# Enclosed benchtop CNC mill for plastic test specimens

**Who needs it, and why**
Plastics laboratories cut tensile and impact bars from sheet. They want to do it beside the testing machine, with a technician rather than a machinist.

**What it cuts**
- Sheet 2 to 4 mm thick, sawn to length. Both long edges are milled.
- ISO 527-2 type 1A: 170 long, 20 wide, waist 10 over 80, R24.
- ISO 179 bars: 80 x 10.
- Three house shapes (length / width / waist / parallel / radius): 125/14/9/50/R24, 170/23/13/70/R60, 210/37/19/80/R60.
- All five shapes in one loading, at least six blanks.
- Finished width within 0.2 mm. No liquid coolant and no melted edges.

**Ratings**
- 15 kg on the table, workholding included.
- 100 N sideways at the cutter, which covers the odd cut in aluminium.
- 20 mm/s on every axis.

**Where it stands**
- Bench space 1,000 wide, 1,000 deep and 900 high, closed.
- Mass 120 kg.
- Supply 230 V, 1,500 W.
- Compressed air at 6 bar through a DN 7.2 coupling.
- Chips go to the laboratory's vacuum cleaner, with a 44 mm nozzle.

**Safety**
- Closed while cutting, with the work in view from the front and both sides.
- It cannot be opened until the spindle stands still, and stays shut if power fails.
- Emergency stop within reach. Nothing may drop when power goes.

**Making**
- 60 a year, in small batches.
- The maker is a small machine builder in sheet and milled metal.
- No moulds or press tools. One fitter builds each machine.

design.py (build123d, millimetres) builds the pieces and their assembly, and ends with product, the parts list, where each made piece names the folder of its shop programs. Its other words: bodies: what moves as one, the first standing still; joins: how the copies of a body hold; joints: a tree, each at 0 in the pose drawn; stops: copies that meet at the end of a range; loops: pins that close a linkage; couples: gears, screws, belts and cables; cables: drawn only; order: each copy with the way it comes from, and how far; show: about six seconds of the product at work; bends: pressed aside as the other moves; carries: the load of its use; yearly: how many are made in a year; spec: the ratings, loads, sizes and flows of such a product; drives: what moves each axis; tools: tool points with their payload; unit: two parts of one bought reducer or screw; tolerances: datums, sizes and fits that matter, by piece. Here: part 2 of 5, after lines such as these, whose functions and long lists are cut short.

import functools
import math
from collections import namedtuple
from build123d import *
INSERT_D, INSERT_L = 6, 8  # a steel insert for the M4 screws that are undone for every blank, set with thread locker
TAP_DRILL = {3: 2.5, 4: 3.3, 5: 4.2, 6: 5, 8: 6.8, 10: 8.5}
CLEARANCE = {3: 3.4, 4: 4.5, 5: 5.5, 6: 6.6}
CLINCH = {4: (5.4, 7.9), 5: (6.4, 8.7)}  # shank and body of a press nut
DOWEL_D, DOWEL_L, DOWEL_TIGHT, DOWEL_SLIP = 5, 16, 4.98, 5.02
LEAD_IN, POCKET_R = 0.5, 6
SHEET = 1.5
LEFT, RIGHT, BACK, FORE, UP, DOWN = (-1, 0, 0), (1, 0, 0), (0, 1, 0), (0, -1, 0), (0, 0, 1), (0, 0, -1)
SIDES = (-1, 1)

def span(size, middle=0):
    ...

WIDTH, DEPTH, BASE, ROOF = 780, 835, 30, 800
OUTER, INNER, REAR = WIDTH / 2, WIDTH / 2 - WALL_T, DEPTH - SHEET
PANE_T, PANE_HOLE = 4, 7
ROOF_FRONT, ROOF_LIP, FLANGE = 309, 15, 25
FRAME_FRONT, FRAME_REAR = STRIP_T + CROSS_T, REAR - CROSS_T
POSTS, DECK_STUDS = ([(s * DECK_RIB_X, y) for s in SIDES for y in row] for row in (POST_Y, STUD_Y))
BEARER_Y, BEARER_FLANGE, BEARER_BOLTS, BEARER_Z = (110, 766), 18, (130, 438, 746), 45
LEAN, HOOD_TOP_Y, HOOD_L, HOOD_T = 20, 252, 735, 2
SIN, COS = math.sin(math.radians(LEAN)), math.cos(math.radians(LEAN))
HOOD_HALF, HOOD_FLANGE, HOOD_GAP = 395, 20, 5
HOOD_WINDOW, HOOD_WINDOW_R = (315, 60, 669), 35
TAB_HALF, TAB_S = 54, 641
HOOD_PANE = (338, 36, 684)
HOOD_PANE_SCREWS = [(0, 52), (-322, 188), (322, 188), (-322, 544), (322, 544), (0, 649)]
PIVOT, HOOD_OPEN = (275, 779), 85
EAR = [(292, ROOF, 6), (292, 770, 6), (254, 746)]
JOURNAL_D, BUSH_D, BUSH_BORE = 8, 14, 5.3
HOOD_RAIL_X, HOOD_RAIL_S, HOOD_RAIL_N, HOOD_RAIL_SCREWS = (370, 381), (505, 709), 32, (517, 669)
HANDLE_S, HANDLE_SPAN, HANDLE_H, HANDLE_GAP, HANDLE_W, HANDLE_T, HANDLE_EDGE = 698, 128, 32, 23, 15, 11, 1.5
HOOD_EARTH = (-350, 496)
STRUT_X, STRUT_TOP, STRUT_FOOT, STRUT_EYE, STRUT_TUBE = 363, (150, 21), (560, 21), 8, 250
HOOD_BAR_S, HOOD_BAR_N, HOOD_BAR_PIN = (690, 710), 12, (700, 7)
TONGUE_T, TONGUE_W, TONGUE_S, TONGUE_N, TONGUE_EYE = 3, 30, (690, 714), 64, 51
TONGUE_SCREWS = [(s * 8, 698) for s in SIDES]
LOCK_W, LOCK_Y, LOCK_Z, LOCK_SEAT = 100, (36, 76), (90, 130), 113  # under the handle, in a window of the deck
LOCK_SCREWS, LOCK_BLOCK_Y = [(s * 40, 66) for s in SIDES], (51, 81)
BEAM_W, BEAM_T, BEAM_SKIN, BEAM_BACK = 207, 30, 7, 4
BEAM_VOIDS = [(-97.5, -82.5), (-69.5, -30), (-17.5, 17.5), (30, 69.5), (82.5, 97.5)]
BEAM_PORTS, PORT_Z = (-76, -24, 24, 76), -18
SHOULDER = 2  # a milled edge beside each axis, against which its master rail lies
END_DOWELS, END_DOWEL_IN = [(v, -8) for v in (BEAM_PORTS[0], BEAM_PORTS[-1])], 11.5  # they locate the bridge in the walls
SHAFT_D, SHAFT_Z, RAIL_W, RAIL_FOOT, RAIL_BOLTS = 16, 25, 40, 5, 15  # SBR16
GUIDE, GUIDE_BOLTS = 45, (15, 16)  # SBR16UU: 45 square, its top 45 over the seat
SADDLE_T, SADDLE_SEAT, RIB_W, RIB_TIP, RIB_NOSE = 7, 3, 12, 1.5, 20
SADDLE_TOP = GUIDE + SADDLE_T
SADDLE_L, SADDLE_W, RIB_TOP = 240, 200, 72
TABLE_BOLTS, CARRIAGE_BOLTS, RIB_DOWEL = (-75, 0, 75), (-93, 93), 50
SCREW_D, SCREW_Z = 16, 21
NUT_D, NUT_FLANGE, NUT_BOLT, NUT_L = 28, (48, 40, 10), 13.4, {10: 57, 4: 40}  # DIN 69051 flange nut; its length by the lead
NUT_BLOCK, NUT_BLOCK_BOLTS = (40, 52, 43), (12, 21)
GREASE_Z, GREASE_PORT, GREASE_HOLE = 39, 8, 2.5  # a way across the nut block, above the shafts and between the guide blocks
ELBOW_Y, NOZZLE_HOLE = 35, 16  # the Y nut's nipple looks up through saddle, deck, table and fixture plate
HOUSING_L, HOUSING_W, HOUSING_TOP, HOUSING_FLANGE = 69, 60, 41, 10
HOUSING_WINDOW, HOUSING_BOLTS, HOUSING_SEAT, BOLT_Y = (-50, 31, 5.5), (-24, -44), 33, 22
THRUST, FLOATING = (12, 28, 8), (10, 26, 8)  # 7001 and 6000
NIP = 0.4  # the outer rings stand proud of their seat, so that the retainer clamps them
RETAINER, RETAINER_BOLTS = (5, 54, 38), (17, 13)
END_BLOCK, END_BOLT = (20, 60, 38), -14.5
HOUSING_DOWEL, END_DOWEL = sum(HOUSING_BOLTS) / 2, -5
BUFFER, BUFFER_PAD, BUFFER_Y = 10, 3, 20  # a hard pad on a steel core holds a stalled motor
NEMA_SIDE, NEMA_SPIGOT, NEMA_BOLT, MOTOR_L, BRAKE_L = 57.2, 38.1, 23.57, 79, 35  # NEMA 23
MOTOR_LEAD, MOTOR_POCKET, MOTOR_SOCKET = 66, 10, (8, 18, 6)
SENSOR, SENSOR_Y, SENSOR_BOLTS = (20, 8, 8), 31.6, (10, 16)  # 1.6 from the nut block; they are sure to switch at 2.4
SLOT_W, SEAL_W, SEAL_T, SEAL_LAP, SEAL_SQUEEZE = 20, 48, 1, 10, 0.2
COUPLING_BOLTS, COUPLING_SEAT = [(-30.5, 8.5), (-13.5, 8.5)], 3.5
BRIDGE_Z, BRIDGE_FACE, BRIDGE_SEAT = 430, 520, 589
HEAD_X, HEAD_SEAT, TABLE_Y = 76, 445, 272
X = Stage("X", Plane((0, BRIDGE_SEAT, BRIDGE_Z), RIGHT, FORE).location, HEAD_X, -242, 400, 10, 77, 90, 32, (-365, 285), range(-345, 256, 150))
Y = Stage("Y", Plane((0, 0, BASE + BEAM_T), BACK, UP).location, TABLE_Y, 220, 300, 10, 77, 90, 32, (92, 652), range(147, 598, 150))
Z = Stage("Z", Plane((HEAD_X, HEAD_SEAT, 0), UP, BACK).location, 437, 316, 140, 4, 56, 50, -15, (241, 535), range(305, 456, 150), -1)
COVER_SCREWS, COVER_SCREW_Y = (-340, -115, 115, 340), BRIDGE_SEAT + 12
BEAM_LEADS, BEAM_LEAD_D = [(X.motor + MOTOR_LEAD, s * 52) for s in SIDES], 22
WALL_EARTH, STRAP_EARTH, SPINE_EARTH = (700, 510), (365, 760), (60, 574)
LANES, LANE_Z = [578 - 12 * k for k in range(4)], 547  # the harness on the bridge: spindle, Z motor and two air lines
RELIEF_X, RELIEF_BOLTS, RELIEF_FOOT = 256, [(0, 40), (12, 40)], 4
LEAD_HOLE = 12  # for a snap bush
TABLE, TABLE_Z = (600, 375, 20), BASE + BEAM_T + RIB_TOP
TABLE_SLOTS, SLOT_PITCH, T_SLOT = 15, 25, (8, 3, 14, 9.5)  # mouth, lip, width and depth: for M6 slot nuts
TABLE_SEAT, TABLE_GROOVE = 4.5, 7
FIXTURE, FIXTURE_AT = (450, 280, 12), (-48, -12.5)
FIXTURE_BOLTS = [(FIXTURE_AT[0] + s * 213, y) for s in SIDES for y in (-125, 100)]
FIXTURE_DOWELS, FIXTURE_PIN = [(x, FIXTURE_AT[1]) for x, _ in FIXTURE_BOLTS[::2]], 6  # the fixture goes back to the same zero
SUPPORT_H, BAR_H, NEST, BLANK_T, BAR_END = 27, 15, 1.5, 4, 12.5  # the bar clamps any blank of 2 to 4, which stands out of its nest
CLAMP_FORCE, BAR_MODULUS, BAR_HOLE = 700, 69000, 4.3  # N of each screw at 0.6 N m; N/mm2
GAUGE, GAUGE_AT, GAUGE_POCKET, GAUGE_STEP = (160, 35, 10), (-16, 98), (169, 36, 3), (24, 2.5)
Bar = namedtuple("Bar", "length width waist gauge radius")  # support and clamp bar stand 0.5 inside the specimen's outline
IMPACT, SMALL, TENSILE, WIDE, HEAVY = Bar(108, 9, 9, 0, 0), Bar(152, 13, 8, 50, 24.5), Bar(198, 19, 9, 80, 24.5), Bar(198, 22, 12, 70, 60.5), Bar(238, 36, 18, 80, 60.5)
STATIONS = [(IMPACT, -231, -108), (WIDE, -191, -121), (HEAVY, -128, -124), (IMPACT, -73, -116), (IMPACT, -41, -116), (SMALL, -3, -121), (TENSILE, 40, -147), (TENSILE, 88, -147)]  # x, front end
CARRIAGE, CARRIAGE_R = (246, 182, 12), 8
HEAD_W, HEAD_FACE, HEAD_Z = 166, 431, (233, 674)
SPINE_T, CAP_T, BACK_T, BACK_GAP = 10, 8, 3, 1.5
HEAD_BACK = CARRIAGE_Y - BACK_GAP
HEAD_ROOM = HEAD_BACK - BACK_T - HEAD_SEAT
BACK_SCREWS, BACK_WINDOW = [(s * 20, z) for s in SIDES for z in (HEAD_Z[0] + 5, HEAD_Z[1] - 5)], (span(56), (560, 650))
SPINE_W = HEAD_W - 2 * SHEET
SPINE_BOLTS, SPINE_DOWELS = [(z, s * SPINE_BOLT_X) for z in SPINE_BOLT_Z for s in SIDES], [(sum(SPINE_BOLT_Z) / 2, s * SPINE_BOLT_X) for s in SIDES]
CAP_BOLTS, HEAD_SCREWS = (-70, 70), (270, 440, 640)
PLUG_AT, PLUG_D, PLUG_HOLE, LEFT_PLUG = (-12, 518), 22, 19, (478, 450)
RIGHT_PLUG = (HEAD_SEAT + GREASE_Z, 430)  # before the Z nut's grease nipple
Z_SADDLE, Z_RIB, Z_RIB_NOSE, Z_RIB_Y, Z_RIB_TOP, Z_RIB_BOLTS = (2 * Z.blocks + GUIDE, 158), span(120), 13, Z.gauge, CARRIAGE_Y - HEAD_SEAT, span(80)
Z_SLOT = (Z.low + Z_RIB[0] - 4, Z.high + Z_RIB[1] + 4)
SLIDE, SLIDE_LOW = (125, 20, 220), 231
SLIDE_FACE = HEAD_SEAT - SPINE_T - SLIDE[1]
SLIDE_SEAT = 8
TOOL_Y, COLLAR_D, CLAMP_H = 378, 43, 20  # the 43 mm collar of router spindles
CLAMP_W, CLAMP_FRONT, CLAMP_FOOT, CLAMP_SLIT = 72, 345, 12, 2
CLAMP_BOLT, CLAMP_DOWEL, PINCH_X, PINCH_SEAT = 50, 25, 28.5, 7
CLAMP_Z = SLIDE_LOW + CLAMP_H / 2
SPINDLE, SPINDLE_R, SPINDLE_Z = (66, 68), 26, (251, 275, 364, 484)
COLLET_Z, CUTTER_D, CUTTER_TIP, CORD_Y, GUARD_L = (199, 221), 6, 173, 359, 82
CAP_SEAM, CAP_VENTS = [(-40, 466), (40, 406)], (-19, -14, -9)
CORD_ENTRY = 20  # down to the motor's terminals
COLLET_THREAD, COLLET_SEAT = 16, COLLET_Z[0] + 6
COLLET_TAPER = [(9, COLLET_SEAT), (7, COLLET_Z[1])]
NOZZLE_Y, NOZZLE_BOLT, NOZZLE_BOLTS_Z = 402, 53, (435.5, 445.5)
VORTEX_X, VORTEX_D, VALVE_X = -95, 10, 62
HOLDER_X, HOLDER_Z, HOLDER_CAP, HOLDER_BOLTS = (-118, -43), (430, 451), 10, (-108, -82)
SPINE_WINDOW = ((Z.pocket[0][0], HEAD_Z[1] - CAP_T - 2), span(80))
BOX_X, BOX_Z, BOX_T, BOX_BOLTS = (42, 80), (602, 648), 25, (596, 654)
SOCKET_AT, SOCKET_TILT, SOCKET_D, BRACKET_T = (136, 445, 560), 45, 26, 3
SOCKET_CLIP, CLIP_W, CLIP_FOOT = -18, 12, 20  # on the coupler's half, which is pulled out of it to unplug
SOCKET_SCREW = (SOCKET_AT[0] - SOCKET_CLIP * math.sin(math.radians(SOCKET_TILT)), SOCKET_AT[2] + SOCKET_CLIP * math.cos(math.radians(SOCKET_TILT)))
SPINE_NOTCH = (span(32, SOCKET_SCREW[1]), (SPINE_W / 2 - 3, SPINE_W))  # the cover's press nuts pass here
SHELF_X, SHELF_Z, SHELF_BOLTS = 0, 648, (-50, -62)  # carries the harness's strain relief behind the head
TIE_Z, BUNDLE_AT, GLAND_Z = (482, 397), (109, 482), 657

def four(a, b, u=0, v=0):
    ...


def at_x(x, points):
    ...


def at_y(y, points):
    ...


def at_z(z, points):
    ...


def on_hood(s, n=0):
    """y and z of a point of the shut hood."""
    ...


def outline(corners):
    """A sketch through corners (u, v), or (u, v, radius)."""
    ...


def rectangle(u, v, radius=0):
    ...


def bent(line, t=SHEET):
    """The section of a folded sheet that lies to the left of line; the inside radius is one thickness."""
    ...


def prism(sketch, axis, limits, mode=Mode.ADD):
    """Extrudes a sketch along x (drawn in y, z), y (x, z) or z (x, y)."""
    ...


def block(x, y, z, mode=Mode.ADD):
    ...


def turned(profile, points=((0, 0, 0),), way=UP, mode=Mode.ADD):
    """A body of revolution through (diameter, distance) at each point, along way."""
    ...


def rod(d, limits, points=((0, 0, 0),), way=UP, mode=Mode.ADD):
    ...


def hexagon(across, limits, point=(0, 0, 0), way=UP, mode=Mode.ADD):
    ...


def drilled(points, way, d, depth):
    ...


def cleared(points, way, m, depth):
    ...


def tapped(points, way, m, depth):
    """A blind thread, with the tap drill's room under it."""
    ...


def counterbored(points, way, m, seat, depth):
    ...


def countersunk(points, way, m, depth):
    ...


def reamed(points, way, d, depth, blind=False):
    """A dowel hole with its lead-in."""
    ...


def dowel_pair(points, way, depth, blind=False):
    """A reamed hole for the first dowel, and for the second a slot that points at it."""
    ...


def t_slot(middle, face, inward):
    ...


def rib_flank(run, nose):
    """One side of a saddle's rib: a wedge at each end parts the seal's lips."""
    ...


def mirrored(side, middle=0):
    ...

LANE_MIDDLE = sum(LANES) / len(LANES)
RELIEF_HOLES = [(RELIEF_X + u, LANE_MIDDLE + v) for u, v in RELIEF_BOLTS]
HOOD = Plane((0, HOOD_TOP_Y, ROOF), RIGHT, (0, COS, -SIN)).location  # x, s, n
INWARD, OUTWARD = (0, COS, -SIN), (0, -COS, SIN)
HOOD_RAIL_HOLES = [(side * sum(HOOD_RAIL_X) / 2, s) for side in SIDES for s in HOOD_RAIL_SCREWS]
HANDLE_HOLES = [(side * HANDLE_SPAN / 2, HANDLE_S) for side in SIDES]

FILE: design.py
def hood_points(points, n=0):
    return [(x, *on_hood(s, n)) for x, s in points]


def make_hood_frame():
    (half, top, low), r, foot = HOOD_WINDOW, HOOD_WINDOW_R, on_hood(HOOD_L)
    face, run = Plane(HOOD), (2 * HOOD_T * math.tan(math.radians(45 - LEAN / 2)), HOOD_L - 2 * HOOD_T * math.tan(math.radians(45 + LEAN / 2)))
    side_section = bent([(-HOOD_HALF, HOOD_FLANGE), (-HOOD_HALF, 0), (HOOD_HALF, 0), (HOOD_HALF, HOOD_FLANGE)], HOOD_T)
    window = [(-half, top, r), (half, top, r), (half, low, r), (TAB_HALF, low, 4), (TAB_HALF, TAB_S, 6), (-TAB_HALF, TAB_S, 6), (-TAB_HALF, low, 4), (-half, low, r)]
    with BuildPart() as hood:
        prism(bent([(ROOF_FRONT - 9, ROOF), (HOOD_TOP_Y, ROOF), foot, (FRAME_FRONT - 1, foot[1])], HOOD_T), "x", span(2 * INNER - 4))
        extrude(HOOD * (Plane.XZ.offset(-run[0]) * side_section), run[1] - run[0], dir=face.y_dir)
        for side in SIDES:
            ear = [on_hood(run[0], 3 * HOOD_T), (HOOD_TOP_Y + 3 * HOOD_T / COS, ROOF), *EAR, on_hood(60, 3 * HOOD_T)]
            prism(outline(ear), "x", (side * (HOOD_HALF - HOOD_T), side * HOOD_HALF))
            drilled([(side * HOOD_HALF, *PIVOT)], (-side, 0, 0), JOURNAL_D + 0.2, HOOD_T)
        extrude(face * outline(window), HOOD_T, dir=INWARD, mode=Mode.SUBTRACT)
        cleared(hood_points(HOOD_PANE_SCREWS + HOOD_RAIL_HOLES + [HOOD_EARTH]), INWARD, 4, HOOD_T)
        cleared(hood_points(HANDLE_HOLES), INWARD, 5, HOOD_T)
    return hood.part


def make_hood_pane():
    half, top, low = HOOD_PANE
    with BuildPart() as pane:
        prism(rectangle((-half, half), (top, low), 8), "z", (0, PANE_T))
        drilled(at_z(0, HOOD_PANE_SCREWS), UP, PANE_HOLE, PANE_T)
    return pane.part


def make_hood_rail():
    thick = HOOD_RAIL_X[1] - HOOD_RAIL_X[0]
    with BuildPart() as rail:
        block(span(thick), HOOD_RAIL_S, (HOOD_T, HOOD_RAIL_N))
        tapped([(0, s, HOOD_T) for s in HOOD_RAIL_SCREWS], UP, 4, 11)
        drilled(at_x(-thick / 2, [STRUT_FOOT]), RIGHT, 5, thick)
        drilled(at_x(-thick / 2, [HOOD_BAR_PIN]), RIGHT, DOWEL_TIGHT, thick)
    return rail.part


def make_hood_bar():
    """Stiffens the hood's lower edge from rail to rail, and leads the handle's pull into the tongue."""
    half, thick = HOOD_RAIL_X[0] - 0.3, HOOD_BAR_N - HOOD_T
    with BuildPart() as bar:
        block((-half, half), HOOD_BAR_S, (HOOD_T, HOOD_BAR_N))
        cleared(at_z(HOOD_T, HANDLE_HOLES), UP, 5, thick)
        drilled(at_z(HOOD_T, TONGUE_SCREWS), UP, 4, thick)
        for side in SIDES:
            turned([(5.1, 0), (5.1, 10), (0, 11.53)], at_x(side * half, [HOOD_BAR_PIN]), (-side, 0, 0), Mode.SUBTRACT)
    return bar.part


def make_lock_tongue():
    (heel, blade), half = TONGUE_S, TONGUE_W / 2
    with BuildPart() as tongue:
        prism(bent([(heel, HOOD_BAR_N), (blade, HOOD_BAR_N), (blade, TONGUE_N)], TONGUE_T), "x", (-half, half))
        fillet(tongue.edges().group_by(Axis.Z)[-1].filter_by(Axis.Y), 7)
        prism(rectangle(span(10), span(10, TONGUE_EYE), 1), "y", (blade - TONGUE_T, blade), Mode.SUBTRACT)
        cleared(at_z(HOOD_BAR_N, TONGUE_SCREWS), UP, 4, TONGUE_T)
    return tongue.part


def make_handle():
    out, inside = (HANDLE_SPAN + HANDLE_T) / 2, (HANDLE_SPAN - HANDLE_T) / 2
    bow = [(-out, 0), (-inside, 0), (-inside, HANDLE_GAP, 7), (inside, HANDLE_GAP, 7), (inside, 0), (out, 0), (out, HANDLE_H, 16), (-out, HANDLE_H, 16)]
    with BuildPart() as handle:
        prism(outline(bow), "z", span(HANDLE_W))
        chamfer(handle.edges().filter_by(Plane.XY), HANDLE_EDGE)
        tapped([(side * HANDLE_SPAN / 2, 0, 0) for side in SIDES], BACK, 5, 12)
    return handle.part


def bush_profile(collar, journal):
    return [(BUSH_D, 0), (BUSH_D, collar), (JOURNAL_D, collar), (JOURNAL_D, collar + journal - 0.3), (JOURNAL_D - 0.6, collar + journal)]


def bush(collar, journal):
    """A collar and a journal, clamped by an M5 screw."""
    with BuildPart() as part:
        turned(bush_profile(collar, journal))
        drilled([(0, 0, 0)], UP, BUSH_BORE, collar + journal)
    return part.part


PIVOT_BUSH = (2, HOOD_HALF - OUTER + 0.3)
STRUT_BUSH = (HOOD_RAIL_X[0] - STRUT_X - STRUT_EYE / 2 - 0.2, STRUT_EYE + 0.4)
STRUT_POST = (INNER - STRUT_X - STRUT_EYE / 2 - 0.2, STRUT_EYE + 0.4)


def make_pivot_bush():
    return bush(*PIVOT_BUSH)


def make_strut_bush():
    return bush(*STRUT_BUSH)


def make_strut_post():
    return bush(*STRUT_POST)


def strut_length(angle):
    top, foot, pivot = Vector(*on_hood(*STRUT_TOP)), Vector(*on_hood(*STRUT_FOOT)), Vector(*PIVOT)
    return (pivot + (foot - pivot).rotate(Axis.Z, -angle) - top).length


STRUT_SHUT, STRUT_STROKE = strut_length(0), strut_length(HOOD_OPEN) - strut_length(0)
STRUT_SPARE = 2  # the spring passes its shortest just before the hood shuts
PISTON = (STRUT_TUBE - 12 - STRUT_STROKE - 10, STRUT_TUBE - 12 - STRUT_STROKE)


def make_strut_tube():
    with BuildPart() as tube:
        rod(16, span(STRUT_EYE), way=RIGHT)
        turned([(7, 5), (7, 16), (13, 16), (15, 18), (15, STRUT_TUBE - 1), (13, STRUT_TUBE)], way=BACK)
        turned([(13, PISTON[0] - STRUT_SPARE), (13, STRUT_TUBE - 12), (6.1, STRUT_TUBE - 12), (6.1, STRUT_TUBE)], way=BACK, mode=Mode.SUBTRACT)
        rod(JOURNAL_D + 0.1, span(STRUT_EYE), way=RIGHT, mode=Mode.SUBTRACT)
    return tube.part


def make_strut_rod():
    with BuildPart() as piston:
        rod(16, span(STRUT_EYE), [(0, STRUT_SHUT, 0)], RIGHT)
        turned([(12.9, PISTON[0]), (12.9, PISTON[1]), (6, PISTON[1]), (6, STRUT_SHUT - 5)], way=BACK)
        rod(JOURNAL_D + 0.1, span(STRUT_EYE), [(0, STRUT_SHUT, 0)], RIGHT, Mode.SUBTRACT)
    return piston.part


LOCK_MOUTH, BOLT_THROW, BOLT_WAY = span(8, TONGUE_S[1] - TONGUE_T / 2), 10, (0, SIN, COS)
BOLT_AT = (0, *on_hood(LOCK_MOUTH[1] + 0.5, TONGUE_EYE))


def make_guard_lock():
    with BuildPart() as lock:
        prism(rectangle(span(LOCK_W), LOCK_Y, 3), "z", LOCK_Z)
        prism(outline([on_hood(s, n) for s, n in ((LOCK_MOUTH[0], 20), (LOCK_MOUTH[1], 20), (LOCK_MOUTH[1], TONGUE_N + 3), (LOCK_MOUTH[0], TONGUE_N + 3))]), "x", span(TONGUE_W + 4), Mode.SUBTRACT)
        counterbored(at_z(LOCK_Z[1], LOCK_SCREWS), DOWN, 5, LOCK_Z[1] - LOCK_SEAT, LOCK_Z[1] - LOCK_Z[0])
        turned([(10.1, -17), (10.1, BOLT_THROW - 13), (6.1, BOLT_THROW - 13), (6.1, BOLT_THROW + 1)], [BOLT_AT], BOLT_WAY, Mode.SUBTRACT)
    return lock.part


def make_lock_bolt():
    """The lock's own spring throws it through the hood's tongue; the solenoid draws it back."""
    with BuildPart() as bolt:
        turned([(10, -17), (10, -13), (6, -13), (6, -0.5), (5, 0)], [Vector(BOLT_AT) + Vector(BOLT_WAY) * BOLT_THROW], BOLT_WAY)
    return bolt.part


# ---------------------------------------------------------------- linear axes
def shoulder(stage, run, wide):
    block(run, (stage.datum, wide / 2), (0, SHOULDER))


def seat_holes(stage, skin):
    drilled(at_z(0, stage.rail_holes), DOWN, 5, skin)
    drilled(at_z(0, stage.sensor_holes), DOWN, 3, 10)


def beam(stage, run):
    with BuildPart() as part:
        block(run, span(BEAM_W), (-BEAM_T, 0))
        shoulder(stage, run, BEAM_W)
        for void in BEAM_VOIDS:
            prism(rectangle(void, (BEAM_BACK - BEAM_T, -BEAM_SKIN), 2), "x", run, Mode.SUBTRACT)
        ports = [(v, PORT_Z) for v in BEAM_PORTS]
        drilled(at_x(run[0], ports), RIGHT, TAP_DRILL[6], run[1] - run[0])
        drilled(at_x(run[0], ports), RIGHT, 6, 20)
        drilled(at_x(run[1], ports), LEFT, 6, 20)
        prism(rectangle(*stage.pocket, POCKET_R), "z", (-MOTOR_POCKET, 0), Mode.SUBTRACT)
        seat_holes(stage, BEAM_SKIN)
        tapped(at_z(0, stage.housing_holes + stage.end_holes), DOWN, 5, 9)
        reamed(at_z(0, stage.dowel_holes), DOWN, DOWEL_TIGHT, DOWEL_L / 2, blind=True)
    return part.part


def make_bridge_beam():
    with BuildPart() as part:
        add(beam(X, (-INNER, INNER)))
        drilled(at_z(0, BEAM_LEADS), DOWN, BEAM_LEAD_D, BEAM_T)
        for side in SIDES:
            reamed(at_x(side * INNER, END_DOWELS), (-side, 0, 0), DOWEL_TIGHT, END_DOWEL_IN, blind=True)
            drilled([(x, side * BEAM_W / 2, BRIDGE_SEAT - COVER_SCREW_Y) for x in COVER_SCREWS], (0, -side, 0), 4, BEAM_W / 2 - BEAM_VOIDS[-1][1])
        drilled([(x, BEAM_W / 2, BRIDGE_SEAT - y) for x, y in RELIEF_HOLES], FORE, 4, BEAM_W / 2 - BEAM_VOIDS[-1][1])
    return part.part


def make_bed():
    with BuildPart() as part:
        add(beam(Y, (FRAME_FRONT, FRAME_REAR)))
        drilled([(y, -x, 0) for x, y in POSTS], DOWN, 4, BEAM_SKIN)
        drilled([(y, -x, 0) for x, y in LOCK_SCREWS], DOWN, 5, BEAM_SKIN)
        for side in SIDES:
            drilled([(y, side * BEAM_W / 2, BEARER_Z - BASE - BEAM_T) for y in BEARER_BOLTS], (0, -side, 0), 4, BEAM_W / 2 - BEAM_VOIDS[-1][1])
    return part.part


RIB_DOWELS = [(s * RIB_DOWEL, s * X.gauge) for s in SIDES]


def saddle_ribs():
    return [mirrored(rib_flank(span(SADDLE_L), RIB_NOSE), side * X.gauge) for side in SIDES]


def z_saddle_ribs():
    return [mirrored(rib_flank(Z_RIB, Z_RIB_NOSE), side * Z_RIB_Y) for side in SIDES]


def make_saddle():
    with BuildPart() as saddle:
        block(span(SADDLE_L), span(SADDLE_W), (GUIDE, SADDLE_TOP))
        for rib in saddle_ribs():
            prism(rib, "z", (SADDLE_TOP, RIB_TOP))
        counterbored(at_z(SADDLE_TOP, X.guide_holes + X.nut_holes), DOWN, 5, SADDLE_SEAT, SADDLE_T)
        drilled([(Y.nut, ELBOW_Y, SADDLE_TOP)], DOWN, NOZZLE_HOLE, SADDLE_T)
        tapped([(u, s * X.gauge, RIB_TOP) for u in TABLE_BOLTS + CARRIAGE_BOLTS for s in SIDES], DOWN, 6, 14)
        reamed(at_z(RIB_TOP, RIB_DOWELS), DOWN, DOWEL_TIGHT, DOWEL_L / 2, blind=True)
    return saddle.part


Z_RIB_HOLES = [(u, s * Z_RIB_Y) for u in Z_RIB_BOLTS for s in SIDES]
Z_RIB_DOWELS = [(sum(Z_RIB_BOLTS) / 2, s * Z_RIB_Y) for s in SIDES]


def make_z_saddle():
    with BuildPart() as saddle:
        block(span(Z_SADDLE[0]), span(Z_SADDLE[1]), (GUIDE, SADDLE_TOP))
        for rib in z_saddle_ribs():
            prism(rib, "z", (SADDLE_TOP, Z_RIB_TOP))
        counterbored(at_z(SADDLE_TOP, Z.guide_holes + Z.nut_holes), DOWN, 5, SADDLE_SEAT, SADDLE_T)
        drilled(at_z(Z_RIB_TOP, Z_RIB_HOLES), DOWN, 6, Z_RIB_TOP - GUIDE)
        reamed(at_z(Z_RIB_TOP, Z_RIB_DOWELS), DOWN, DOWEL_TIGHT, DOWEL_L / 2, blind=True)
    return saddle.part


MOTOR_HOLES, RETAINER_HOLES, NUT_HOLES = four(NEMA_BOLT, NEMA_BOLT, 0, SCREW_Z), four(*RETAINER_BOLTS, 0, SCREW_Z), four(NUT_BOLT, NUT_BOLT, 0, SCREW_Z)


def bored(x, way, d, depth):
    turned([(d + 2 * LEAD_IN, 0), (d, LEAD_IN), (d, depth)], [(x, 0, SCREW_Z)], way, Mode.SUBTRACT)


def make_drive_housing():
    """Motor flange (NEMA 23) at x = 0, coupling window, and the seat of the thrust bearings; the coupling takes 0.15 of offset between them."""
    (start, wide, radius), face = HOUSING_WINDOW, NIP - HOUSING_L
    with BuildPart() as housing:
        block((face, -HOUSING_FLANGE), span(HOUSING_W), (0, HOUSING_TOP))
        block((-HOUSING_FLANGE, 0), span(HOUSING_W), span(HOUSING_W, SCREW_Z))
        prism(rectangle((start, -HOUSING_FLANGE), span(wide), radius), "z", (0, HOUSING_TOP), Mode.SUBTRACT)
        bored(0, LEFT, NEMA_SPIGOT + 0.05, 3)
        drilled([(0, 0, SCREW_Z)], LEFT, wide - 1, HOUSING_FLANGE + radius)
        bored(face, RIGHT, THRUST[1], 2 * THRUST[2] - NIP)
        drilled([(-HOUSING_L, 0, SCREW_Z)], RIGHT, 24, HOUSING_L + start + 2)
        drilled(at_x(0, MOTOR_HOLES), LEFT, 5, HOUSING_FLANGE)
        tapped(at_x(face, RETAINER_HOLES), RIGHT, 4, 9)
        counterbored([(u, s * BOLT_Y, HOUSING_TOP) for u in HOUSING_BOLTS for s in SIDES], DOWN, 5, HOUSING_TOP - HOUSING_SEAT, HOUSING_TOP)
        reamed([(HOUSING_DOWEL, s * BOLT_Y, 0) for s in SIDES], UP, DOWEL_SLIP, DOWEL_L / 2 + 1, blind=True)
    return housing.part


def make_bearing_retainer():
    thick, wide, high = RETAINER
    with BuildPart() as retainer:
        prism(rectangle(span(wide), span(high, SCREW_Z), 3), "x", (-thick, 0))
        drilled([(0, 0, SCREW_Z)], LEFT, 23, thick)
        cleared(at_x(0, RETAINER_HOLES), LEFT, 4, thick)
        drilled([(0, BUFFER_Y, SCREW_Z)], LEFT, 4, thick)
    return retainer.part


def make_end_block():
    thick, wide, high = END_BLOCK
    with BuildPart() as end:
        block((-thick, 0), span(wide), (0, high))
        bored(0, LEFT, FLOATING[1] + 0.02, thick)
        cleared([(END_BOLT, s * BOLT_Y, high) for s in SIDES], DOWN, 5, high)
        reamed([(END_DOWEL, s * BOLT_Y, 0) for s in SIDES], UP, DOWEL_SLIP, DOWEL_L / 2 + 1, blind=True)
        tapped([(0, BUFFER_Y, SCREW_Z)], LEFT, 4, 6)
    return end.part


GREASE_PORTS = [((0, s * NUT_BLOCK[1] / 2, GREASE_Z), (0, -s, 0)) for s in SIDES]


def make_nut_block():
    """Grease goes in at either side, and down into the ball nut; the saddle shuts the upright hole."""
    long, wide, high = NUT_BLOCK
    with BuildPart() as nut:
        block(span(long), span(wide), (GUIDE - high, GUIDE))
        bored(-long / 2, RIGHT, NUT_D + 0.04, long)
        tapped(at_x(-long / 2, NUT_HOLES), RIGHT, 5, 12)
        tapped(at_z(GUIDE, four(*NUT_BLOCK_BOLTS)), DOWN, 5, 10)
        for mouth, way in GREASE_PORTS:
            turned([(6, 0), (6, GREASE_PORT), (TAP_DRILL[6], GREASE_PORT), (TAP_DRILL[6], wide / 2)], [mouth], way, Mode.SUBTRACT)
        drilled([(0, 0, GUIDE)], DOWN, GREASE_HOLE, GUIDE - SCREW_Z)
    return nut.part


def nipple_mouth(point, way):
    turned([(5, 0), (2, 1.5), (2, 2.5)], [point], way, Mode.SUBTRACT)


def make_grease_nipple():
    """DIN 3405 A, for a pointed nozzle."""
    with BuildPart() as nipple:
        hexagon(7, (0, 3))
        rod(6, (-5, 0))
        nipple_mouth((0, 0, 3), DOWN)
    return nipple.part


def make_elbow_nipple():
    """DIN 3405 C; its shank points to -y."""
    reach = ELBOW_Y - NUT_BLOCK[1] / 2
    with BuildPart() as nipple:
        block(span(9), (0, reach + 4.5), span(9))
        rod(6, (0, 5), way=FORE)
        rod(6.5, (0, 9), [(0, reach, 0)])
        nipple_mouth((0, reach, 9), DOWN)
    return nipple.part


def guide_rail(stage):
    with BuildPart() as rail:
        prism(outline([(-RAIL_W / 2, 0), (RAIL_W / 2, 0), (RAIL_W / 2, RAIL_FOOT), (9, RAIL_FOOT), (4, SHAFT_Z - 6), (-4, SHAFT_Z - 6), (-9, RAIL_FOOT), (-RAIL_W / 2, RAIL_FOOT)]), "x", stage.rail)
        rod(SHAFT_D, stage.rail, [(0, 0, SHAFT_Z)], RIGHT)
        cleared([(u, s * RAIL_BOLTS, 0) for u in stage.bolts for s in SIDES], UP, 5, RAIL_FOOT)
    return rail.part


def make_guide_block():
    with BuildPart() as guide:
        prism(outline([(-22.5, GUIDE), (-22.5, 20), (-17, 12), (-11, 12), (0, SHAFT_Z), (11, 12), (17, 12), (22.5, 20), (22.5, GUIDE)]), "x", span(GUIDE))
        rod(SHAFT_D + 0.04, span(GUIDE), [(0, 0, SHAFT_Z)], RIGHT, Mode.SUBTRACT)
        drilled(at_z(GUIDE, four(*GUIDE_BOLTS)), DOWN, 5, 12)
    return guide.part


THRUST_END = 2 * THRUST[2] - HOUSING_L
FLOAT_SEAT, CLIP_SEAT = -5, -5 - FLOATING[2]


def ball_screw(stage):
    end, motor = stage.end, stage.motor
    with BuildPart() as screw:
        far = [(9, end - 17), (10, end - 16.5), (10, end + CLIP_SEAT - 1.05), (8, end + CLIP_SEAT - 1.05), (8, end + CLIP_SEAT), (10, end + CLIP_SEAT), (10, end + FLOAT_SEAT), (14, end + FLOAT_SEAT), (SCREW_D, end + FLOAT_SEAT + 1)]
        near = [(SCREW_D, motor - HOUSING_L), (12, motor - HOUSING_L), (12, motor - 39), (10, motor - 38), (10, motor - 24.5), (9, motor - 24)]
        turned(far + near, [(0, 0, SCREW_Z)], RIGHT)
    return screw.part


def ball_nut(stage):
    (flange, flats, thick), face = NUT_FLANGE, -NUT_BLOCK[0] / 2
    tail = face - thick + NUT_L[stage.lead]
    with BuildPart() as nut:
        turned([(flange, face - thick), (flange, face), (NUT_D, face), (NUT_D, tail - 1), (NUT_D - 2, tail)], [(0, 0, SCREW_Z)], RIGHT)
        block(span(100), span(flange), span(flats, SCREW_Z), Mode.INTERSECT)
        rod(SCREW_D + 0.1, span(100), [(0, 0, SCREW_Z)], RIGHT, Mode.SUBTRACT)
        cleared(at_x(face, NUT_HOLES), LEFT, 5, thick)
        drilled([(0, 0, SCREW_Z)], UP, GREASE_HOLE, NUT_D / 2)
    return nut.part


def ring(bore, outside, width):
    with BuildPart() as part:
        rod(outside, (0, width))
        drilled([(0, 0, 0)], UP, bore, width)
    return part.part


def inner_ring(size):
    return ring(size[0], size[0] + 5.1, size[2])


def outer_ring(size):
    return ring(size[0] + 5.2, size[1], size[2])


def make_lock_nut():
    with BuildPart() as nut:
        rod(16.5, (0, 4))
        hexagon(19, (4, 12))
        drilled([(0, 0, 0)], UP, 12, 12)
    return nut.part


def make_clip():
    with BuildPart() as clip:
        add(ring(8, 16, 1))
        prism(outline([(0, -3.3), (9, -5), (9, 5), (0, 3.3)]), "z", (0, 1), Mode.SUBTRACT)
    return clip.part


def make_coupling():
    axis = [(0, 0, SCREW_Z)]
    with BuildPart() as coupling:
        turned([(25, -37), (25, -26), (23, -26), (23, -18), (25, -18), (25, -7)], axis, RIGHT)
        turned([(10, -37), (10, -23), (8, -23), (8, -7)], axis, RIGHT, Mode.SUBTRACT)
        for hub in ((-37, -25), (-19, -7)):
            block(hub, (0, 13), span(1, SCREW_Z), Mode.SUBTRACT)
        turned([(6, -13), (6, -COUPLING_SEAT), (CLEARANCE[3], -COUPLING_SEAT), (CLEARANCE[3], 0), (3, 0), (3, 12)], at_z(SCREW_Z, COUPLING_BOLTS), DOWN, Mode.SUBTRACT)
    return coupling.part


def make_stepper():
    half, waist, (short, long, deep) = NEMA_SIDE / 2, NEMA_BOLT - 5, MOTOR_SOCKET
    with BuildPart() as motor:
        prism(rectangle((-half, half), span(NEMA_SIDE, SCREW_Z), 4), "x", (0, MOTOR_L))
        for s, t in four(1, 1):
            block((5, MOTOR_L), (s * waist, s * half), (SCREW_Z + t * waist, SCREW_Z + t * half), Mode.SUBTRACT)
        rod(NEMA_SPIGOT, (-1.6, 0), [(0, 0, SCREW_Z)], RIGHT)
        turned([(8.1, -1.6), (8.1, 11.5), (34.6, 11.5), (34.6, 66.5), (8.1, 66.5), (8.1, MOTOR_L - 2)], [(0, 0, SCREW_Z)], RIGHT, Mode.SUBTRACT)
        drilled(at_x(0, MOTOR_HOLES), RIGHT, 5.2, 5)
        block(span(short, MOTOR_LEAD), (-half, deep - half), span(long, SCREW_Z), Mode.SUBTRACT)  # the lead's socket
        block(span(3, MOTOR_LEAD + short / 2), (-half, deep - half), span(5, SCREW_Z), Mode.SUBTRACT)  # and its key
    return motor.part


def make_rotor():
    with BuildPart() as rotor:
        turned([(7, -21), (8, -20.5), (8, 12), (34, 12), (34, 66), (8, 66), (8, MOTOR_L - 3)], [(0, 0, SCREW_Z)], RIGHT)
    return rotor.part


def make_brake():
    with BuildPart() as brake:
        turned([(50, MOTOR_L), (50, MOTOR_L + BRAKE_L - 2), (46, MOTOR_L + BRAKE_L)], [(0, 0, SCREW_Z)], RIGHT)
    return brake.part


def make_buffer():
    with BuildPart() as buffer:
        turned([(4, -4.5), (4, 0), (10, 0), (10, BUFFER - BUFFER_PAD), (9, BUFFER)])
    return buffer.part


def make_limit_switch():
    with BuildPart() as switch:
        block((0, SENSOR[0]), span(SENSOR[1]), (0, SENSOR[2]))
        cleared([(u, 0, 0) for u in SENSOR_BOLTS], UP, 3, SENSOR[2])
    return switch.part


# ---------------------------------------------------------------- table and fixture
TABLE_HOLES = [(s * Y.gauge, u) for u in TABLE_BOLTS for s in SIDES]
TABLE_DOWELS = [(-v, u) for u, v in RIB_DOWELS]
TABLE_GREASE = (-ELBOW_Y, Y.nut)


def make_table():
    long, wide, thick = TABLE
    slot, groove = t_slot(0, thick, -1), rectangle(span(10), (-3, TABLE_GROOVE), 2)
    with BuildPart() as table:
        with BuildSketch(Plane.YZ):
            Rectangle(wide, thick, align=(Align.CENTER, Align.MIN))
            with GridLocations(SLOT_PITCH, 0, TABLE_SLOTS, 1):
                add(slot, mode=Mode.SUBTRACT)
            with GridLocations(SLOT_PITCH, 0, TABLE_SLOTS - 1, 1):
                add(groove, mode=Mode.SUBTRACT)
        extrude(amount=long / 2, both=True)
        counterbored(at_z(thick, TABLE_HOLES), DOWN, 6, thick - TABLE_SEAT, thick)
        drilled(at_z(0, TABLE_DOWELS), UP, DOWEL_SLIP, thick - T_SLOT[3])
        dowel_pair(at_z(thick, FIXTURE_DOWELS), DOWN, thick)
        drilled(at_z(thick, [TABLE_GREASE]), DOWN, NOZZLE_HOLE, thick)
    return table.part


def make_slot_nut():
    mouth, lip, wide, deep = T_SLOT
    with BuildPart() as nut:
        block(span(20), span(wide - 2), (-lip, -lip - 5))
        block(span(20), span(mouth - 0.3), (-lip, -0.6))
        drilled([(0, 0, 0)], DOWN, 6, deep)
    return nut.part


def station_middle(station):
    bar, x, front = station
    return x, front + bar.length / 2


def bar_holes(bar, inset):
    return [(0, s * (bar.length / 2 - inset)) for s in SIDES]


CLAMP_INSET, SUPPORT_INSET = 6, 22
SUPPORT_HOLES = [(station_middle(s)[0], station_middle(s)[1] + y) for s in STATIONS for _, y in bar_holes(s[0], SUPPORT_INSET)]
BAR_HOLES = [(station_middle(s)[0], station_middle(s)[1] + y) for s in STATIONS for _, y in bar_holes(s[0], CLAMP_INSET)]


GAUGE_BED, GAUGE_BED_R = (span(GAUGE_POCKET[0], GAUGE_AT[0]), span(GAUGE_POCKET[1], GAUGE_AT[1]), (FIXTURE[2] - GAUGE_POCKET[2], FIXTURE[2])), 4.5
GAUGE_REBATE = (span(GAUGE[0]), (GAUGE_STEP[0] - GAUGE[1] / 2, GAUGE[1] / 2), (GAUGE[2] - GAUGE_STEP[1], GAUGE[2]))


def make_setting_gauge():
    """Stood on edge against a support, its rebate sets the blank's edge 2 outside the specimen's; then it goes back into its pocket."""
    with BuildPart() as gauge:
        block(span(GAUGE[0]), span(GAUGE[1]), (0, GAUGE[2]))
        block(*GAUGE_REBATE, Mode.SUBTRACT)
    return gauge.part


def make_fixture_plate():
    with BuildPart() as plate:
        prism(rectangle(span(FIXTURE[0], FIXTURE_AT[0]), span(FIXTURE[1], FIXTURE_AT[1]), 3), "z", (0, FIXTURE[2]))
        cleared(at_z(0, FIXTURE_BOLTS), UP, 6, FIXTURE[2])
        countersunk(at_z(0, SUPPORT_HOLES), UP, 4, FIXTURE[2])
        reamed(at_z(0, FIXTURE_DOWELS), UP, DOWEL_TIGHT, FIXTURE[2])
        drilled(at_z(0, [TABLE_GREASE]), UP, NOZZLE_HOLE, FIXTURE[2])
        prism(rectangle(*GAUGE_BED[:2], GAUGE_BED_R), "z", GAUGE_BED[2], Mode.SUBTRACT)
    return plate.part


def dog_bone(bar):
    """A specimen's outline: from the parallel waist, one arc rises to each broad end."""
    with BuildSketch() as sketch:
        Rectangle(bar.width, bar.length)
        if bar.gauge:
            with GridLocations(bar.waist + 2 * bar.radius, 0, 2, 1):
                SlotCenterToCenter(bar.gauge, 2 * bar.radius, rotation=90, mode=Mode.SUBTRACT)
    return sketch.sketch

def width_at(bar, y):
    along = min(max(y - bar.gauge / 2, 0), bar.radius)
    return min(bar.width, bar.waist + 2 * (bar.radius - math.sqrt(bar.radius**2 - along**2)))


def nest(bar):
    """83 long for the ISO 179 bar of 80 +-2, 173 for the tensile bar of 170."""
    return span(bar.width), span(bar.length - 2 * BAR_END), (SUPPORT_H - NEST, SUPPORT_H)


def crown(bar, steps=8):
    """(y, rise) along a clamp bar's underside: the line that even pressure on the blank bends straight, so that the whole gauge length is clamped"""
    half, screw = nest(bar)[1][1], bar.length / 2 - CLAMP_INSET
    step, slope, line = half / steps, 0, [(0, 0)]
    for k in range(steps):
        y = (k + 0.5) * step
        moment = CLAMP_FORCE * (screw - y - (half - y) ** 2 / (2 * half))
        bend = step * moment / (BAR_MODULUS * width_at(bar, y) * BAR_H**3 / 12)
        line.append(((k + 1) * step, line[-1][1] + (slope + bend / 2) * step))
        slope += bend
    return [(-y, z) for y, z in line[:0:-1]] + line


def crown_height(bar):
    return crown(bar)[-1][1]


def support(bar):
    with BuildPart() as part:
        prism(dog_bone(bar), "z", (0, SUPPORT_H))
        block(*nest(bar), Mode.SUBTRACT)
        tapped(at_z(SUPPORT_H, bar_holes(bar, CLAMP_INSET)), DOWN, INSERT_D, 12)
        tapped(at_z(0, bar_holes(bar, SUPPORT_INSET)), UP, 4, 11)
    return part.part


def clamp_bar(bar):
    line, rise = crown(bar), crown_height(bar)
    with BuildPart() as part:
        prism(dog_bone(bar), "z", (0, BAR_H))
        with BuildSketch(Plane.YZ):
            with BuildLine():
                Spline(*line)
                Polyline(line[-1], (bar.length, rise), (bar.length, -1), (-bar.length, -1), (-bar.length, rise), line[0])
            make_face()
        extrude(amount=bar.width, both=True, mode=Mode.SUBTRACT)
        drilled(at_z(0, bar_holes(bar, CLAMP_INSET)), UP, BAR_HOLE, BAR_H)
    return part.part


def make_impact_support():
    return support(IMPACT)


def make_small_support():
    return support(SMALL)


def make_tensile_support():
    return support(TENSILE)


def make_wide_support():
    return support(WIDE)


def make_heavy_support():
    return support(HEAVY)


def make_impact_clamp_bar():
    return clamp_bar(IMPACT)


def make_small_clamp_bar():
    return clamp_bar(SMALL)


def make_tensile_clamp_bar():
    return clamp_bar(TENSILE)


def make_wide_clamp_bar():
    return clamp_bar(WIDE)


def make_heavy_clamp_bar():
    return clamp_bar(HEAVY)


SPECIMEN = Bar(170, 20, 10, 80, 24)  # ISO 527-2 type 1A: 109.3 between the broad ends


def make_specimen():
    with BuildPart() as specimen:
        prism(dog_bone(SPECIMEN), "z", (0, BLANK_T))
    return specimen.part


# ---------------------------------------------------------------- head
CARRIAGE_HOLES = [(u, s * X.gauge) for u in CARRIAGE_BOLTS for s in SIDES]
CAP_Z = (HEAD_Z[0] + CAP_T / 2, HEAD_Z[1] - CAP_T / 2)
CAP_HOLES = [(z, v) for z in CAP_Z for v in CAP_BOLTS]
BOX_HOLES = [(sum(BOX_X) / 2, z) for z in BOX_BOLTS]
SHELF_HOLES = [(x, SHELF_Z - 18) for x in SHELF_BOLTS]
SHELF_NUTS = [(SHELF_X - u, LANE_MIDDLE - v) for u, v in RELIEF_BOLTS]


def make_carriage_plate():
    long, high, thick = CARRIAGE
    with BuildPart() as plate:
        prism(rectangle(span(long), span(high), CARRIAGE_R), "z", (0, thick))
        counterbored(at_z(thick, CARRIAGE_HOLES), DOWN, 6, 6.5, thick)
        reamed(at_z(0, RIB_DOWELS), UP, DOWEL_SLIP, thick)
        countersunk([(v, Z.pose + u - BRIDGE_Z, 0) for u, v in Z_RIB_HOLES], UP, 6, thick)
        reamed([(v, Z.pose + u - BRIDGE_Z, thick) for u, v in Z_RIB_DOWELS], DOWN, DOWEL_SLIP, thick)
    return plate.part


def make_head_spine():
    with BuildPart() as spine:
        block(HEAD_Z, span(SPINE_W), (-SPINE_T, 0))
        shoulder(Z, HEAD_Z, SPINE_W)
        prism(rectangle(*SPINE_WINDOW, POCKET_R), "z", (-SPINE_T, 0), Mode.SUBTRACT)
        prism(rectangle(*SPINE_NOTCH, POCKET_R), "z", (-SPINE_T, SHOULDER), Mode.SUBTRACT)
        seat_holes(Z, SPINE_T)
        drilled(at_z(0, Z.housing_holes + Z.end_holes), DOWN, 5, SPINE_T)
        reamed(at_z(0, Z.dowel_holes), DOWN, DOWEL_TIGHT, SPINE_T)
        drilled(at_z(0, SPINE_BOLTS), DOWN, 6, SPINE_T)
        reamed(at_z(-SPINE_T, SPINE_DOWELS), UP, DOWEL_TIGHT, SPINE_T)
        cleared(at_z(0, CAP_HOLES), DOWN, 4, SPINE_T)
        drilled(at_z(0, [SPINE_EARTH[::-1]]), DOWN, 4, SPINE_T)
        cleared([(Z.motor + COUPLING_BOLTS[0][0], -COUPLING_BOLTS[0][1], 0)], DOWN, 6, SPINE_T)  # behind the front plug, for the coupling's key
        for side in SIDES:
            tapped([(z, side * SPINE_W / 2, -SPINE_T / 2) for z in HEAD_SCREWS], (0, -side, 0), 4, 8)
    return spine.part


def make_head_cap():
    with BuildPart() as cap:
        block(span(CAP_T), span(SPINE_W), (0, HEAD_ROOM))
        for side in SIDES:
            block(span(CAP_T), (side * (Z.datum - 0.5), side * SPINE_W / 2), (0, SHOULDER + 0.5), Mode.SUBTRACT)
            block(span(CAP_T), span(SEAL_W + 1, side * Z_RIB_Y), (HEAD_ROOM - SEAL_T + SEAL_SQUEEZE, HEAD_ROOM), Mode.SUBTRACT)
        tapped([(z - CAP_Z[0], x, HEAD_ROOM) for x, z in BACK_SCREWS[::2]], DOWN, 3, 9)
        tapped([(0, v, 0) for v in CAP_BOLTS], UP, 4, 12)
    return cap.part


def make_head_back():
    """Shuts the guides in; the saddle's ribs pass through its slots, the leads through its window."""
    run = (HEAD_BACK - BACK_T, HEAD_BACK)
    with BuildPart() as back:
        prism(rectangle(span(SPINE_W - 1), HEAD_Z, 2), "y", run)
        for side in SIDES:
            prism(rectangle(span(SLOT_W, side * Z_RIB_Y), Z_SLOT, 1), "y", run, Mode.SUBTRACT)
        prism(rectangle(*BACK_WINDOW, POCKET_R), "y", run, Mode.SUBTRACT)
        countersunk(at_y(HEAD_BACK, BACK_SCREWS), FORE, 3, BACK_T)
        drilled(at_y(HEAD_BACK, BOX_HOLES + SHELF_HOLES), FORE, CLINCH[4][0], BACK_T)
    return back.part


BRACKET_Y = SOCKET_AT[1] + CLIP_FOOT
SOCKET_BOLTS = [(BRACKET_Y + 16, SOCKET_SCREW[1] + s * 7) for s in SIDES]


def make_head_cover():
    half = HEAD_W / 2
    with BuildPart() as cover:
        prism(bent([(-half, HEAD_BACK), (-half, HEAD_FACE), (half, HEAD_FACE), (half, HEAD_BACK)]), "z", HEAD_Z)
        prism(rectangle(span(SLIDE[0] + 1), (SLIDE_LOW, SLIDE_LOW + SLIDE[2] + 0.5), 0.8), "y", (HEAD_FACE, HEAD_FACE + SHEET), Mode.SUBTRACT)
        for side in SIDES:
            cleared([(side * half, HEAD_SEAT - SPINE_T / 2, z) for z in HEAD_SCREWS], (-side, 0, 0), 4, SHEET)
        drilled(at_y(HEAD_FACE, [PLUG_AT]), BACK, PLUG_HOLE, SHEET)
        drilled(at_x(-half, [LEFT_PLUG]), RIGHT, PLUG_HOLE, SHEET)
        drilled(at_x(half, [RIGHT_PLUG]), LEFT, PLUG_HOLE, SHEET)
        drilled(at_x(half, SOCKET_BOLTS), LEFT, CLINCH[4][0], SHEET)
        drilled([(half, BUNDLE_AT[1], GLAND_Z)], LEFT, LEAD_HOLE, SHEET)
    return cover.part


def make_socket_bracket():
    half, (x, z) = HEAD_W / 2, SOCKET_SCREW
    with BuildPart() as bracket:
        prism(bent([(half, BRACKET_Y + 24), (half, BRACKET_Y), (x + 9, BRACKET_Y)], BRACKET_T), "z", span(26, z))
        cleared(at_x(half, SOCKET_BOLTS), RIGHT, 4, BRACKET_T)
        cleared([(x, BRACKET_Y, z)], BACK, 4, BRACKET_T)
    return bracket.part


def make_harness_shelf():
    with BuildPart() as shelf:
        prism(bent([(LANES[0] + 8, SHELF_Z), (HEAD_BACK, SHELF_Z), (HEAD_BACK, SHELF_Z - 26)], BRACKET_T), "x", span(28, sum(SHELF_BOLTS) / 2))
        block((SHELF_BOLTS[0], SHELF_X + 8), (HEAD_BACK + 8, LANES[0] + 8), (SHELF_Z - BRACKET_T, SHELF_Z))
        cleared(at_y(HEAD_BACK, SHELF_HOLES), BACK, 4, BRACKET_T)
        drilled(at_z(SHELF_Z, SHELF_NUTS), DOWN, CLINCH[4][0], BRACKET_T)
    return shelf.part


SLIDE_BACK = SLIDE_FACE + SLIDE[1]
NOZZLE_HOLES = [(s * NOZZLE_BOLT, z) for s in SIDES for z in NOZZLE_BOLTS_Z]
CLAMP_HOLES, CLAMP_DOWELS = [(s * CLAMP_BOLT, CLAMP_Z) for s in SIDES], [(s * CLAMP_DOWEL, CLAMP_Z) for s in SIDES]


def make_slide_plate():
    run = (SLIDE_LOW, SLIDE_LOW + SLIDE[2])
    with BuildPart() as slide:
        block(span(SLIDE[0]), (SLIDE_FACE, SLIDE_BACK), run)
        for k in range(-2, 2):
            prism(t_slot((k + 0.5) * SLOT_PITCH, SLIDE_FACE, 1), "z", run, Mode.SUBTRACT)
        counterbored([(v, SLIDE_FACE, z) for z, v in SPINE_BOLTS], BACK, 6, SLIDE[1] - SLIDE_SEAT, SLIDE[1])
        reamed([(v, SLIDE_BACK, z) for z, v in SPINE_DOWELS], FORE, DOWEL_SLIP, DOWEL_L / 2 + 1, blind=True)
        drilled(at_y(SLIDE_FACE, CLAMP_HOLES), BACK, 6, SLIDE[1])
        reamed(at_y(SLIDE_FACE, CLAMP_DOWELS), BACK, DOWEL_TIGHT, DOWEL_L / 2, blind=True)
        tapped(at_y(SLIDE_FACE, NOZZLE_HOLES), BACK, 4, 11)
    return slide.part


def clamp_outline():
    foot = SLIDE_FACE - CLAMP_FOOT
    side = [(SLIDE[0] / 2, SLIDE_FACE), (SLIDE[0] / 2, foot), (CLAMP_W / 2, foot, POCKET_R), (CLAMP_W / 2, CLAMP_FRONT, 2)]
    return outline(side + [(-x, y, *r) for x, y, *r in side[::-1]])


def make_spindle_clamp():
    foot, run = SLIDE_FACE - CLAMP_FOOT, span(CLAMP_H, CLAMP_Z)
    with BuildPart() as clamp:
        prism(clamp_outline(), "z", run)
        turned([(COLLAR_D + 2 * LEAD_IN, 0), (COLLAR_D, LEAD_IN), (COLLAR_D, CLAMP_H)], [(0, TOOL_Y, run[1])], DOWN, Mode.SUBTRACT)
        counterbored([(PINCH_X, CLAMP_FRONT, CLAMP_Z)], BACK, 6, PINCH_SEAT, TOOL_Y - CLAMP_FRONT)
        tapped([(PINCH_X, TOOL_Y, CLAMP_Z)], BACK, 6, 17)
        block((0, CLAMP_W / 2), span(CLAMP_SLIT, TOOL_Y), run, Mode.SUBTRACT)
        cleared(at_y(foot, CLAMP_HOLES), BACK, 6, CLAMP_FOOT)
        reamed(at_y(SLIDE_FACE, CLAMP_DOWELS), FORE, DOWEL_SLIP, DOWEL_L / 2 + 1, blind=True)
    return clamp.part


def holder_half(x, y):
    block(x, y, HOLDER_Z)
    rod(VORTEX_D, HOLDER_Z, [(VORTEX_X, NOZZLE_Y, 0)], mode=Mode.SUBTRACT)


HOLDER_HOLES = [(x, sum(HOLDER_Z) / 2) for x in HOLDER_BOLTS]


def make_cooler_holder():
    with BuildPart() as holder:
        holder_half(HOLDER_X, (NOZZLE_Y + 0.5, SLIDE_FACE))
        cleared(at_y(SLIDE_FACE, NOZZLE_HOLES[:2]), FORE, 4, SLIDE_FACE - NOZZLE_Y)
        drilled(at_y(SLIDE_FACE, HOLDER_HOLES), FORE, 4, SLIDE_FACE - NOZZLE_Y)
    return holder.part


def make_cooler_cap():
    with BuildPart() as cap:
        holder_half((HOLDER_X[0], 2 * VORTEX_X - HOLDER_X[0]), (NOZZLE_Y - HOLDER_CAP, NOZZLE_Y - 0.5))
        cleared(at_y(NOZZLE_Y, HOLDER_HOLES), FORE, 4, HOLDER_CAP)
    return cap.part


# ---------------------------------------------------------------- spindle and air, bought (the spindle about its own axis)
def spindle_section(z, shrink=0):
    return Plane.XY.offset(z) * rectangle(span(SPINDLE[0] - shrink), span(SPINDLE[1] - shrink), SPINDLE_R - shrink / 2)


def make_spindle_nose():
    low, high = SPINDLE_Z[:2]
    with BuildPart() as nose:
        loft([spindle_section(low, 7), spindle_section(low + 6)], ruled=True)
        extrude(spindle_section(low + 6), high - low - 6, dir=UP)
        rod(COLLAR_D, (SLIDE_LOW, low))
        for k in range(4):
            with Locations(Rotation(0, 0, 45 + 90 * k)):
                block((33, 45), span(6), (low, high - 4), Mode.SUBTRACT)
        turned([(17.1, SLIDE_LOW), (17.1, low + 4), (30.5, low + 4), (30.5, high - 4)], mode=Mode.SUBTRACT)
    return nose.part


def make_spindle_housing():
    with BuildPart() as housing:
        extrude(spindle_section(SPINDLE_Z[1]), SPINDLE_Z[2] - SPINDLE_Z[1], dir=UP)
    return housing.part


def make_spindle_switch():
    with BuildPart() as switch:
        prism(rectangle(span(17), (294, 326), 6), "y", (-SPINDLE[1] / 2 - 3, -SPINDLE[1] / 2))
        block(span(13), (-SPINDLE[1] / 2 - 5, -SPINDLE[1] / 2 - 3), (303, 308))
    return switch.part


def make_spindle_cap():
    low, top = SPINDLE_Z[2:]
    front = -SPINDLE[1] / 2
    with BuildPart() as cap:
        extrude(spindle_section(low), top - low, dir=UP)
        prism(outline([*CAP_SEAM, (40, top), (-40, top)]), "y", span(80), Mode.SUBTRACT)  # above its slanted seam the cap is slimmer
        extrude(spindle_section(low, 3), top - 14 - low, dir=UP)
        loft([spindle_section(top - 14, 3), spindle_section(top, 10)], ruled=True)
        prism(outline([(-16, top + 1), (40, top - 34), (40, top + 1)]), "x", span(80), Mode.SUBTRACT)
        prism(outline([(front, top - 30), (front + 3, top - 24), (front + 3, top), (front - 1, top)]), "x", span(60), Mode.SUBTRACT)
        for x in CAP_VENTS:
            block(span(2.5, x), (front - 1, front + 5), (low + 45, low + 70), Mode.SUBTRACT)
        drilled([(0, CORD_Y - TOOL_Y, top)], DOWN, 6, CORD_ENTRY)
    return cap.part


def make_speed_dial():
    with BuildPart() as dial:
        prism(outline([(-9, 481), (0, 463, 3), (9, 481)]), "y", (-SPINDLE[1] / 2, -SPINDLE[1] / 2 + 3))
    return dial.part


def make_cord_guard():
    root = [(0, CORD_Y - TOOL_Y, SPINDLE_Z[3])]
    with BuildPart() as guard:
        turned([(16, 0), (16, 8), (13, 10), (8.5, GUARD_L)], root)
        drilled(root, UP, 6, GUARD_L)
    return guard.part


def make_spindle_shaft():
    high = COLLET_Z[1]
    with BuildPart() as shaft:
        turned([(COLLET_THREAD, COLLET_SEAT), (COLLET_THREAD, high + 0.5), (17, high + 0.5), (17, SPINDLE_Z[0] + 4.2), (30, SPINDLE_Z[0] + 4.2), (30, SPINDLE_Z[1] - 4.2)])
        for side in SIDES:
            block((side * 7, side * 9), span(20), (high + 1, high + 8), Mode.SUBTRACT)
        turned([COLLET_TAPER[0], COLLET_TAPER[1], (COLLET_TAPER[1][0], high + 8)], mode=Mode.SUBTRACT)
    return shaft.part


def make_collet():
    """Spring jaws, which the nut drives into the shaft's taper."""
    low = COLLET_Z[0]
    with BuildPart() as collet:
        turned([(7.2, low + 1), (COLLET_TAPER[0][0], low + 4), *COLLET_TAPER])
        rod(CUTTER_D, (low, COLLET_TAPER[1][1]), mode=Mode.SUBTRACT)
        for turn in (0, 60, 120):
            with Locations(Rotation(0, 0, turn)):
                block(span(0.5), span(12), (low, low + 17), Mode.SUBTRACT)
    return collet.part


def make_collet_nut():
    low, high = COLLET_Z
    with BuildPart() as part:
        turned([(15, low), (24, low + 5), (24, high - 2), (21, high)])
        for side in SIDES:
            block((side * 11, side * 13), span(20), (low + 6, high - 4), Mode.SUBTRACT)
        turned([(7.2, low), (7.2, low + 1), (COLLET_TAPER[0][0], low + 4), (COLLET_THREAD, low + 4), (COLLET_THREAD, high)], mode=Mode.SUBTRACT)
    return part.part


def make_cutter():
    with BuildPart() as cutter:
        rod(CUTTER_D, (CUTTER_TIP, CUTTER_TIP + 50))
        for side in SIDES:
            block((side * 0.8, side * 4), (0, side * 4), (CUTTER_TIP, CUTTER_TIP + 18), Mode.SUBTRACT)
    return cutter.part
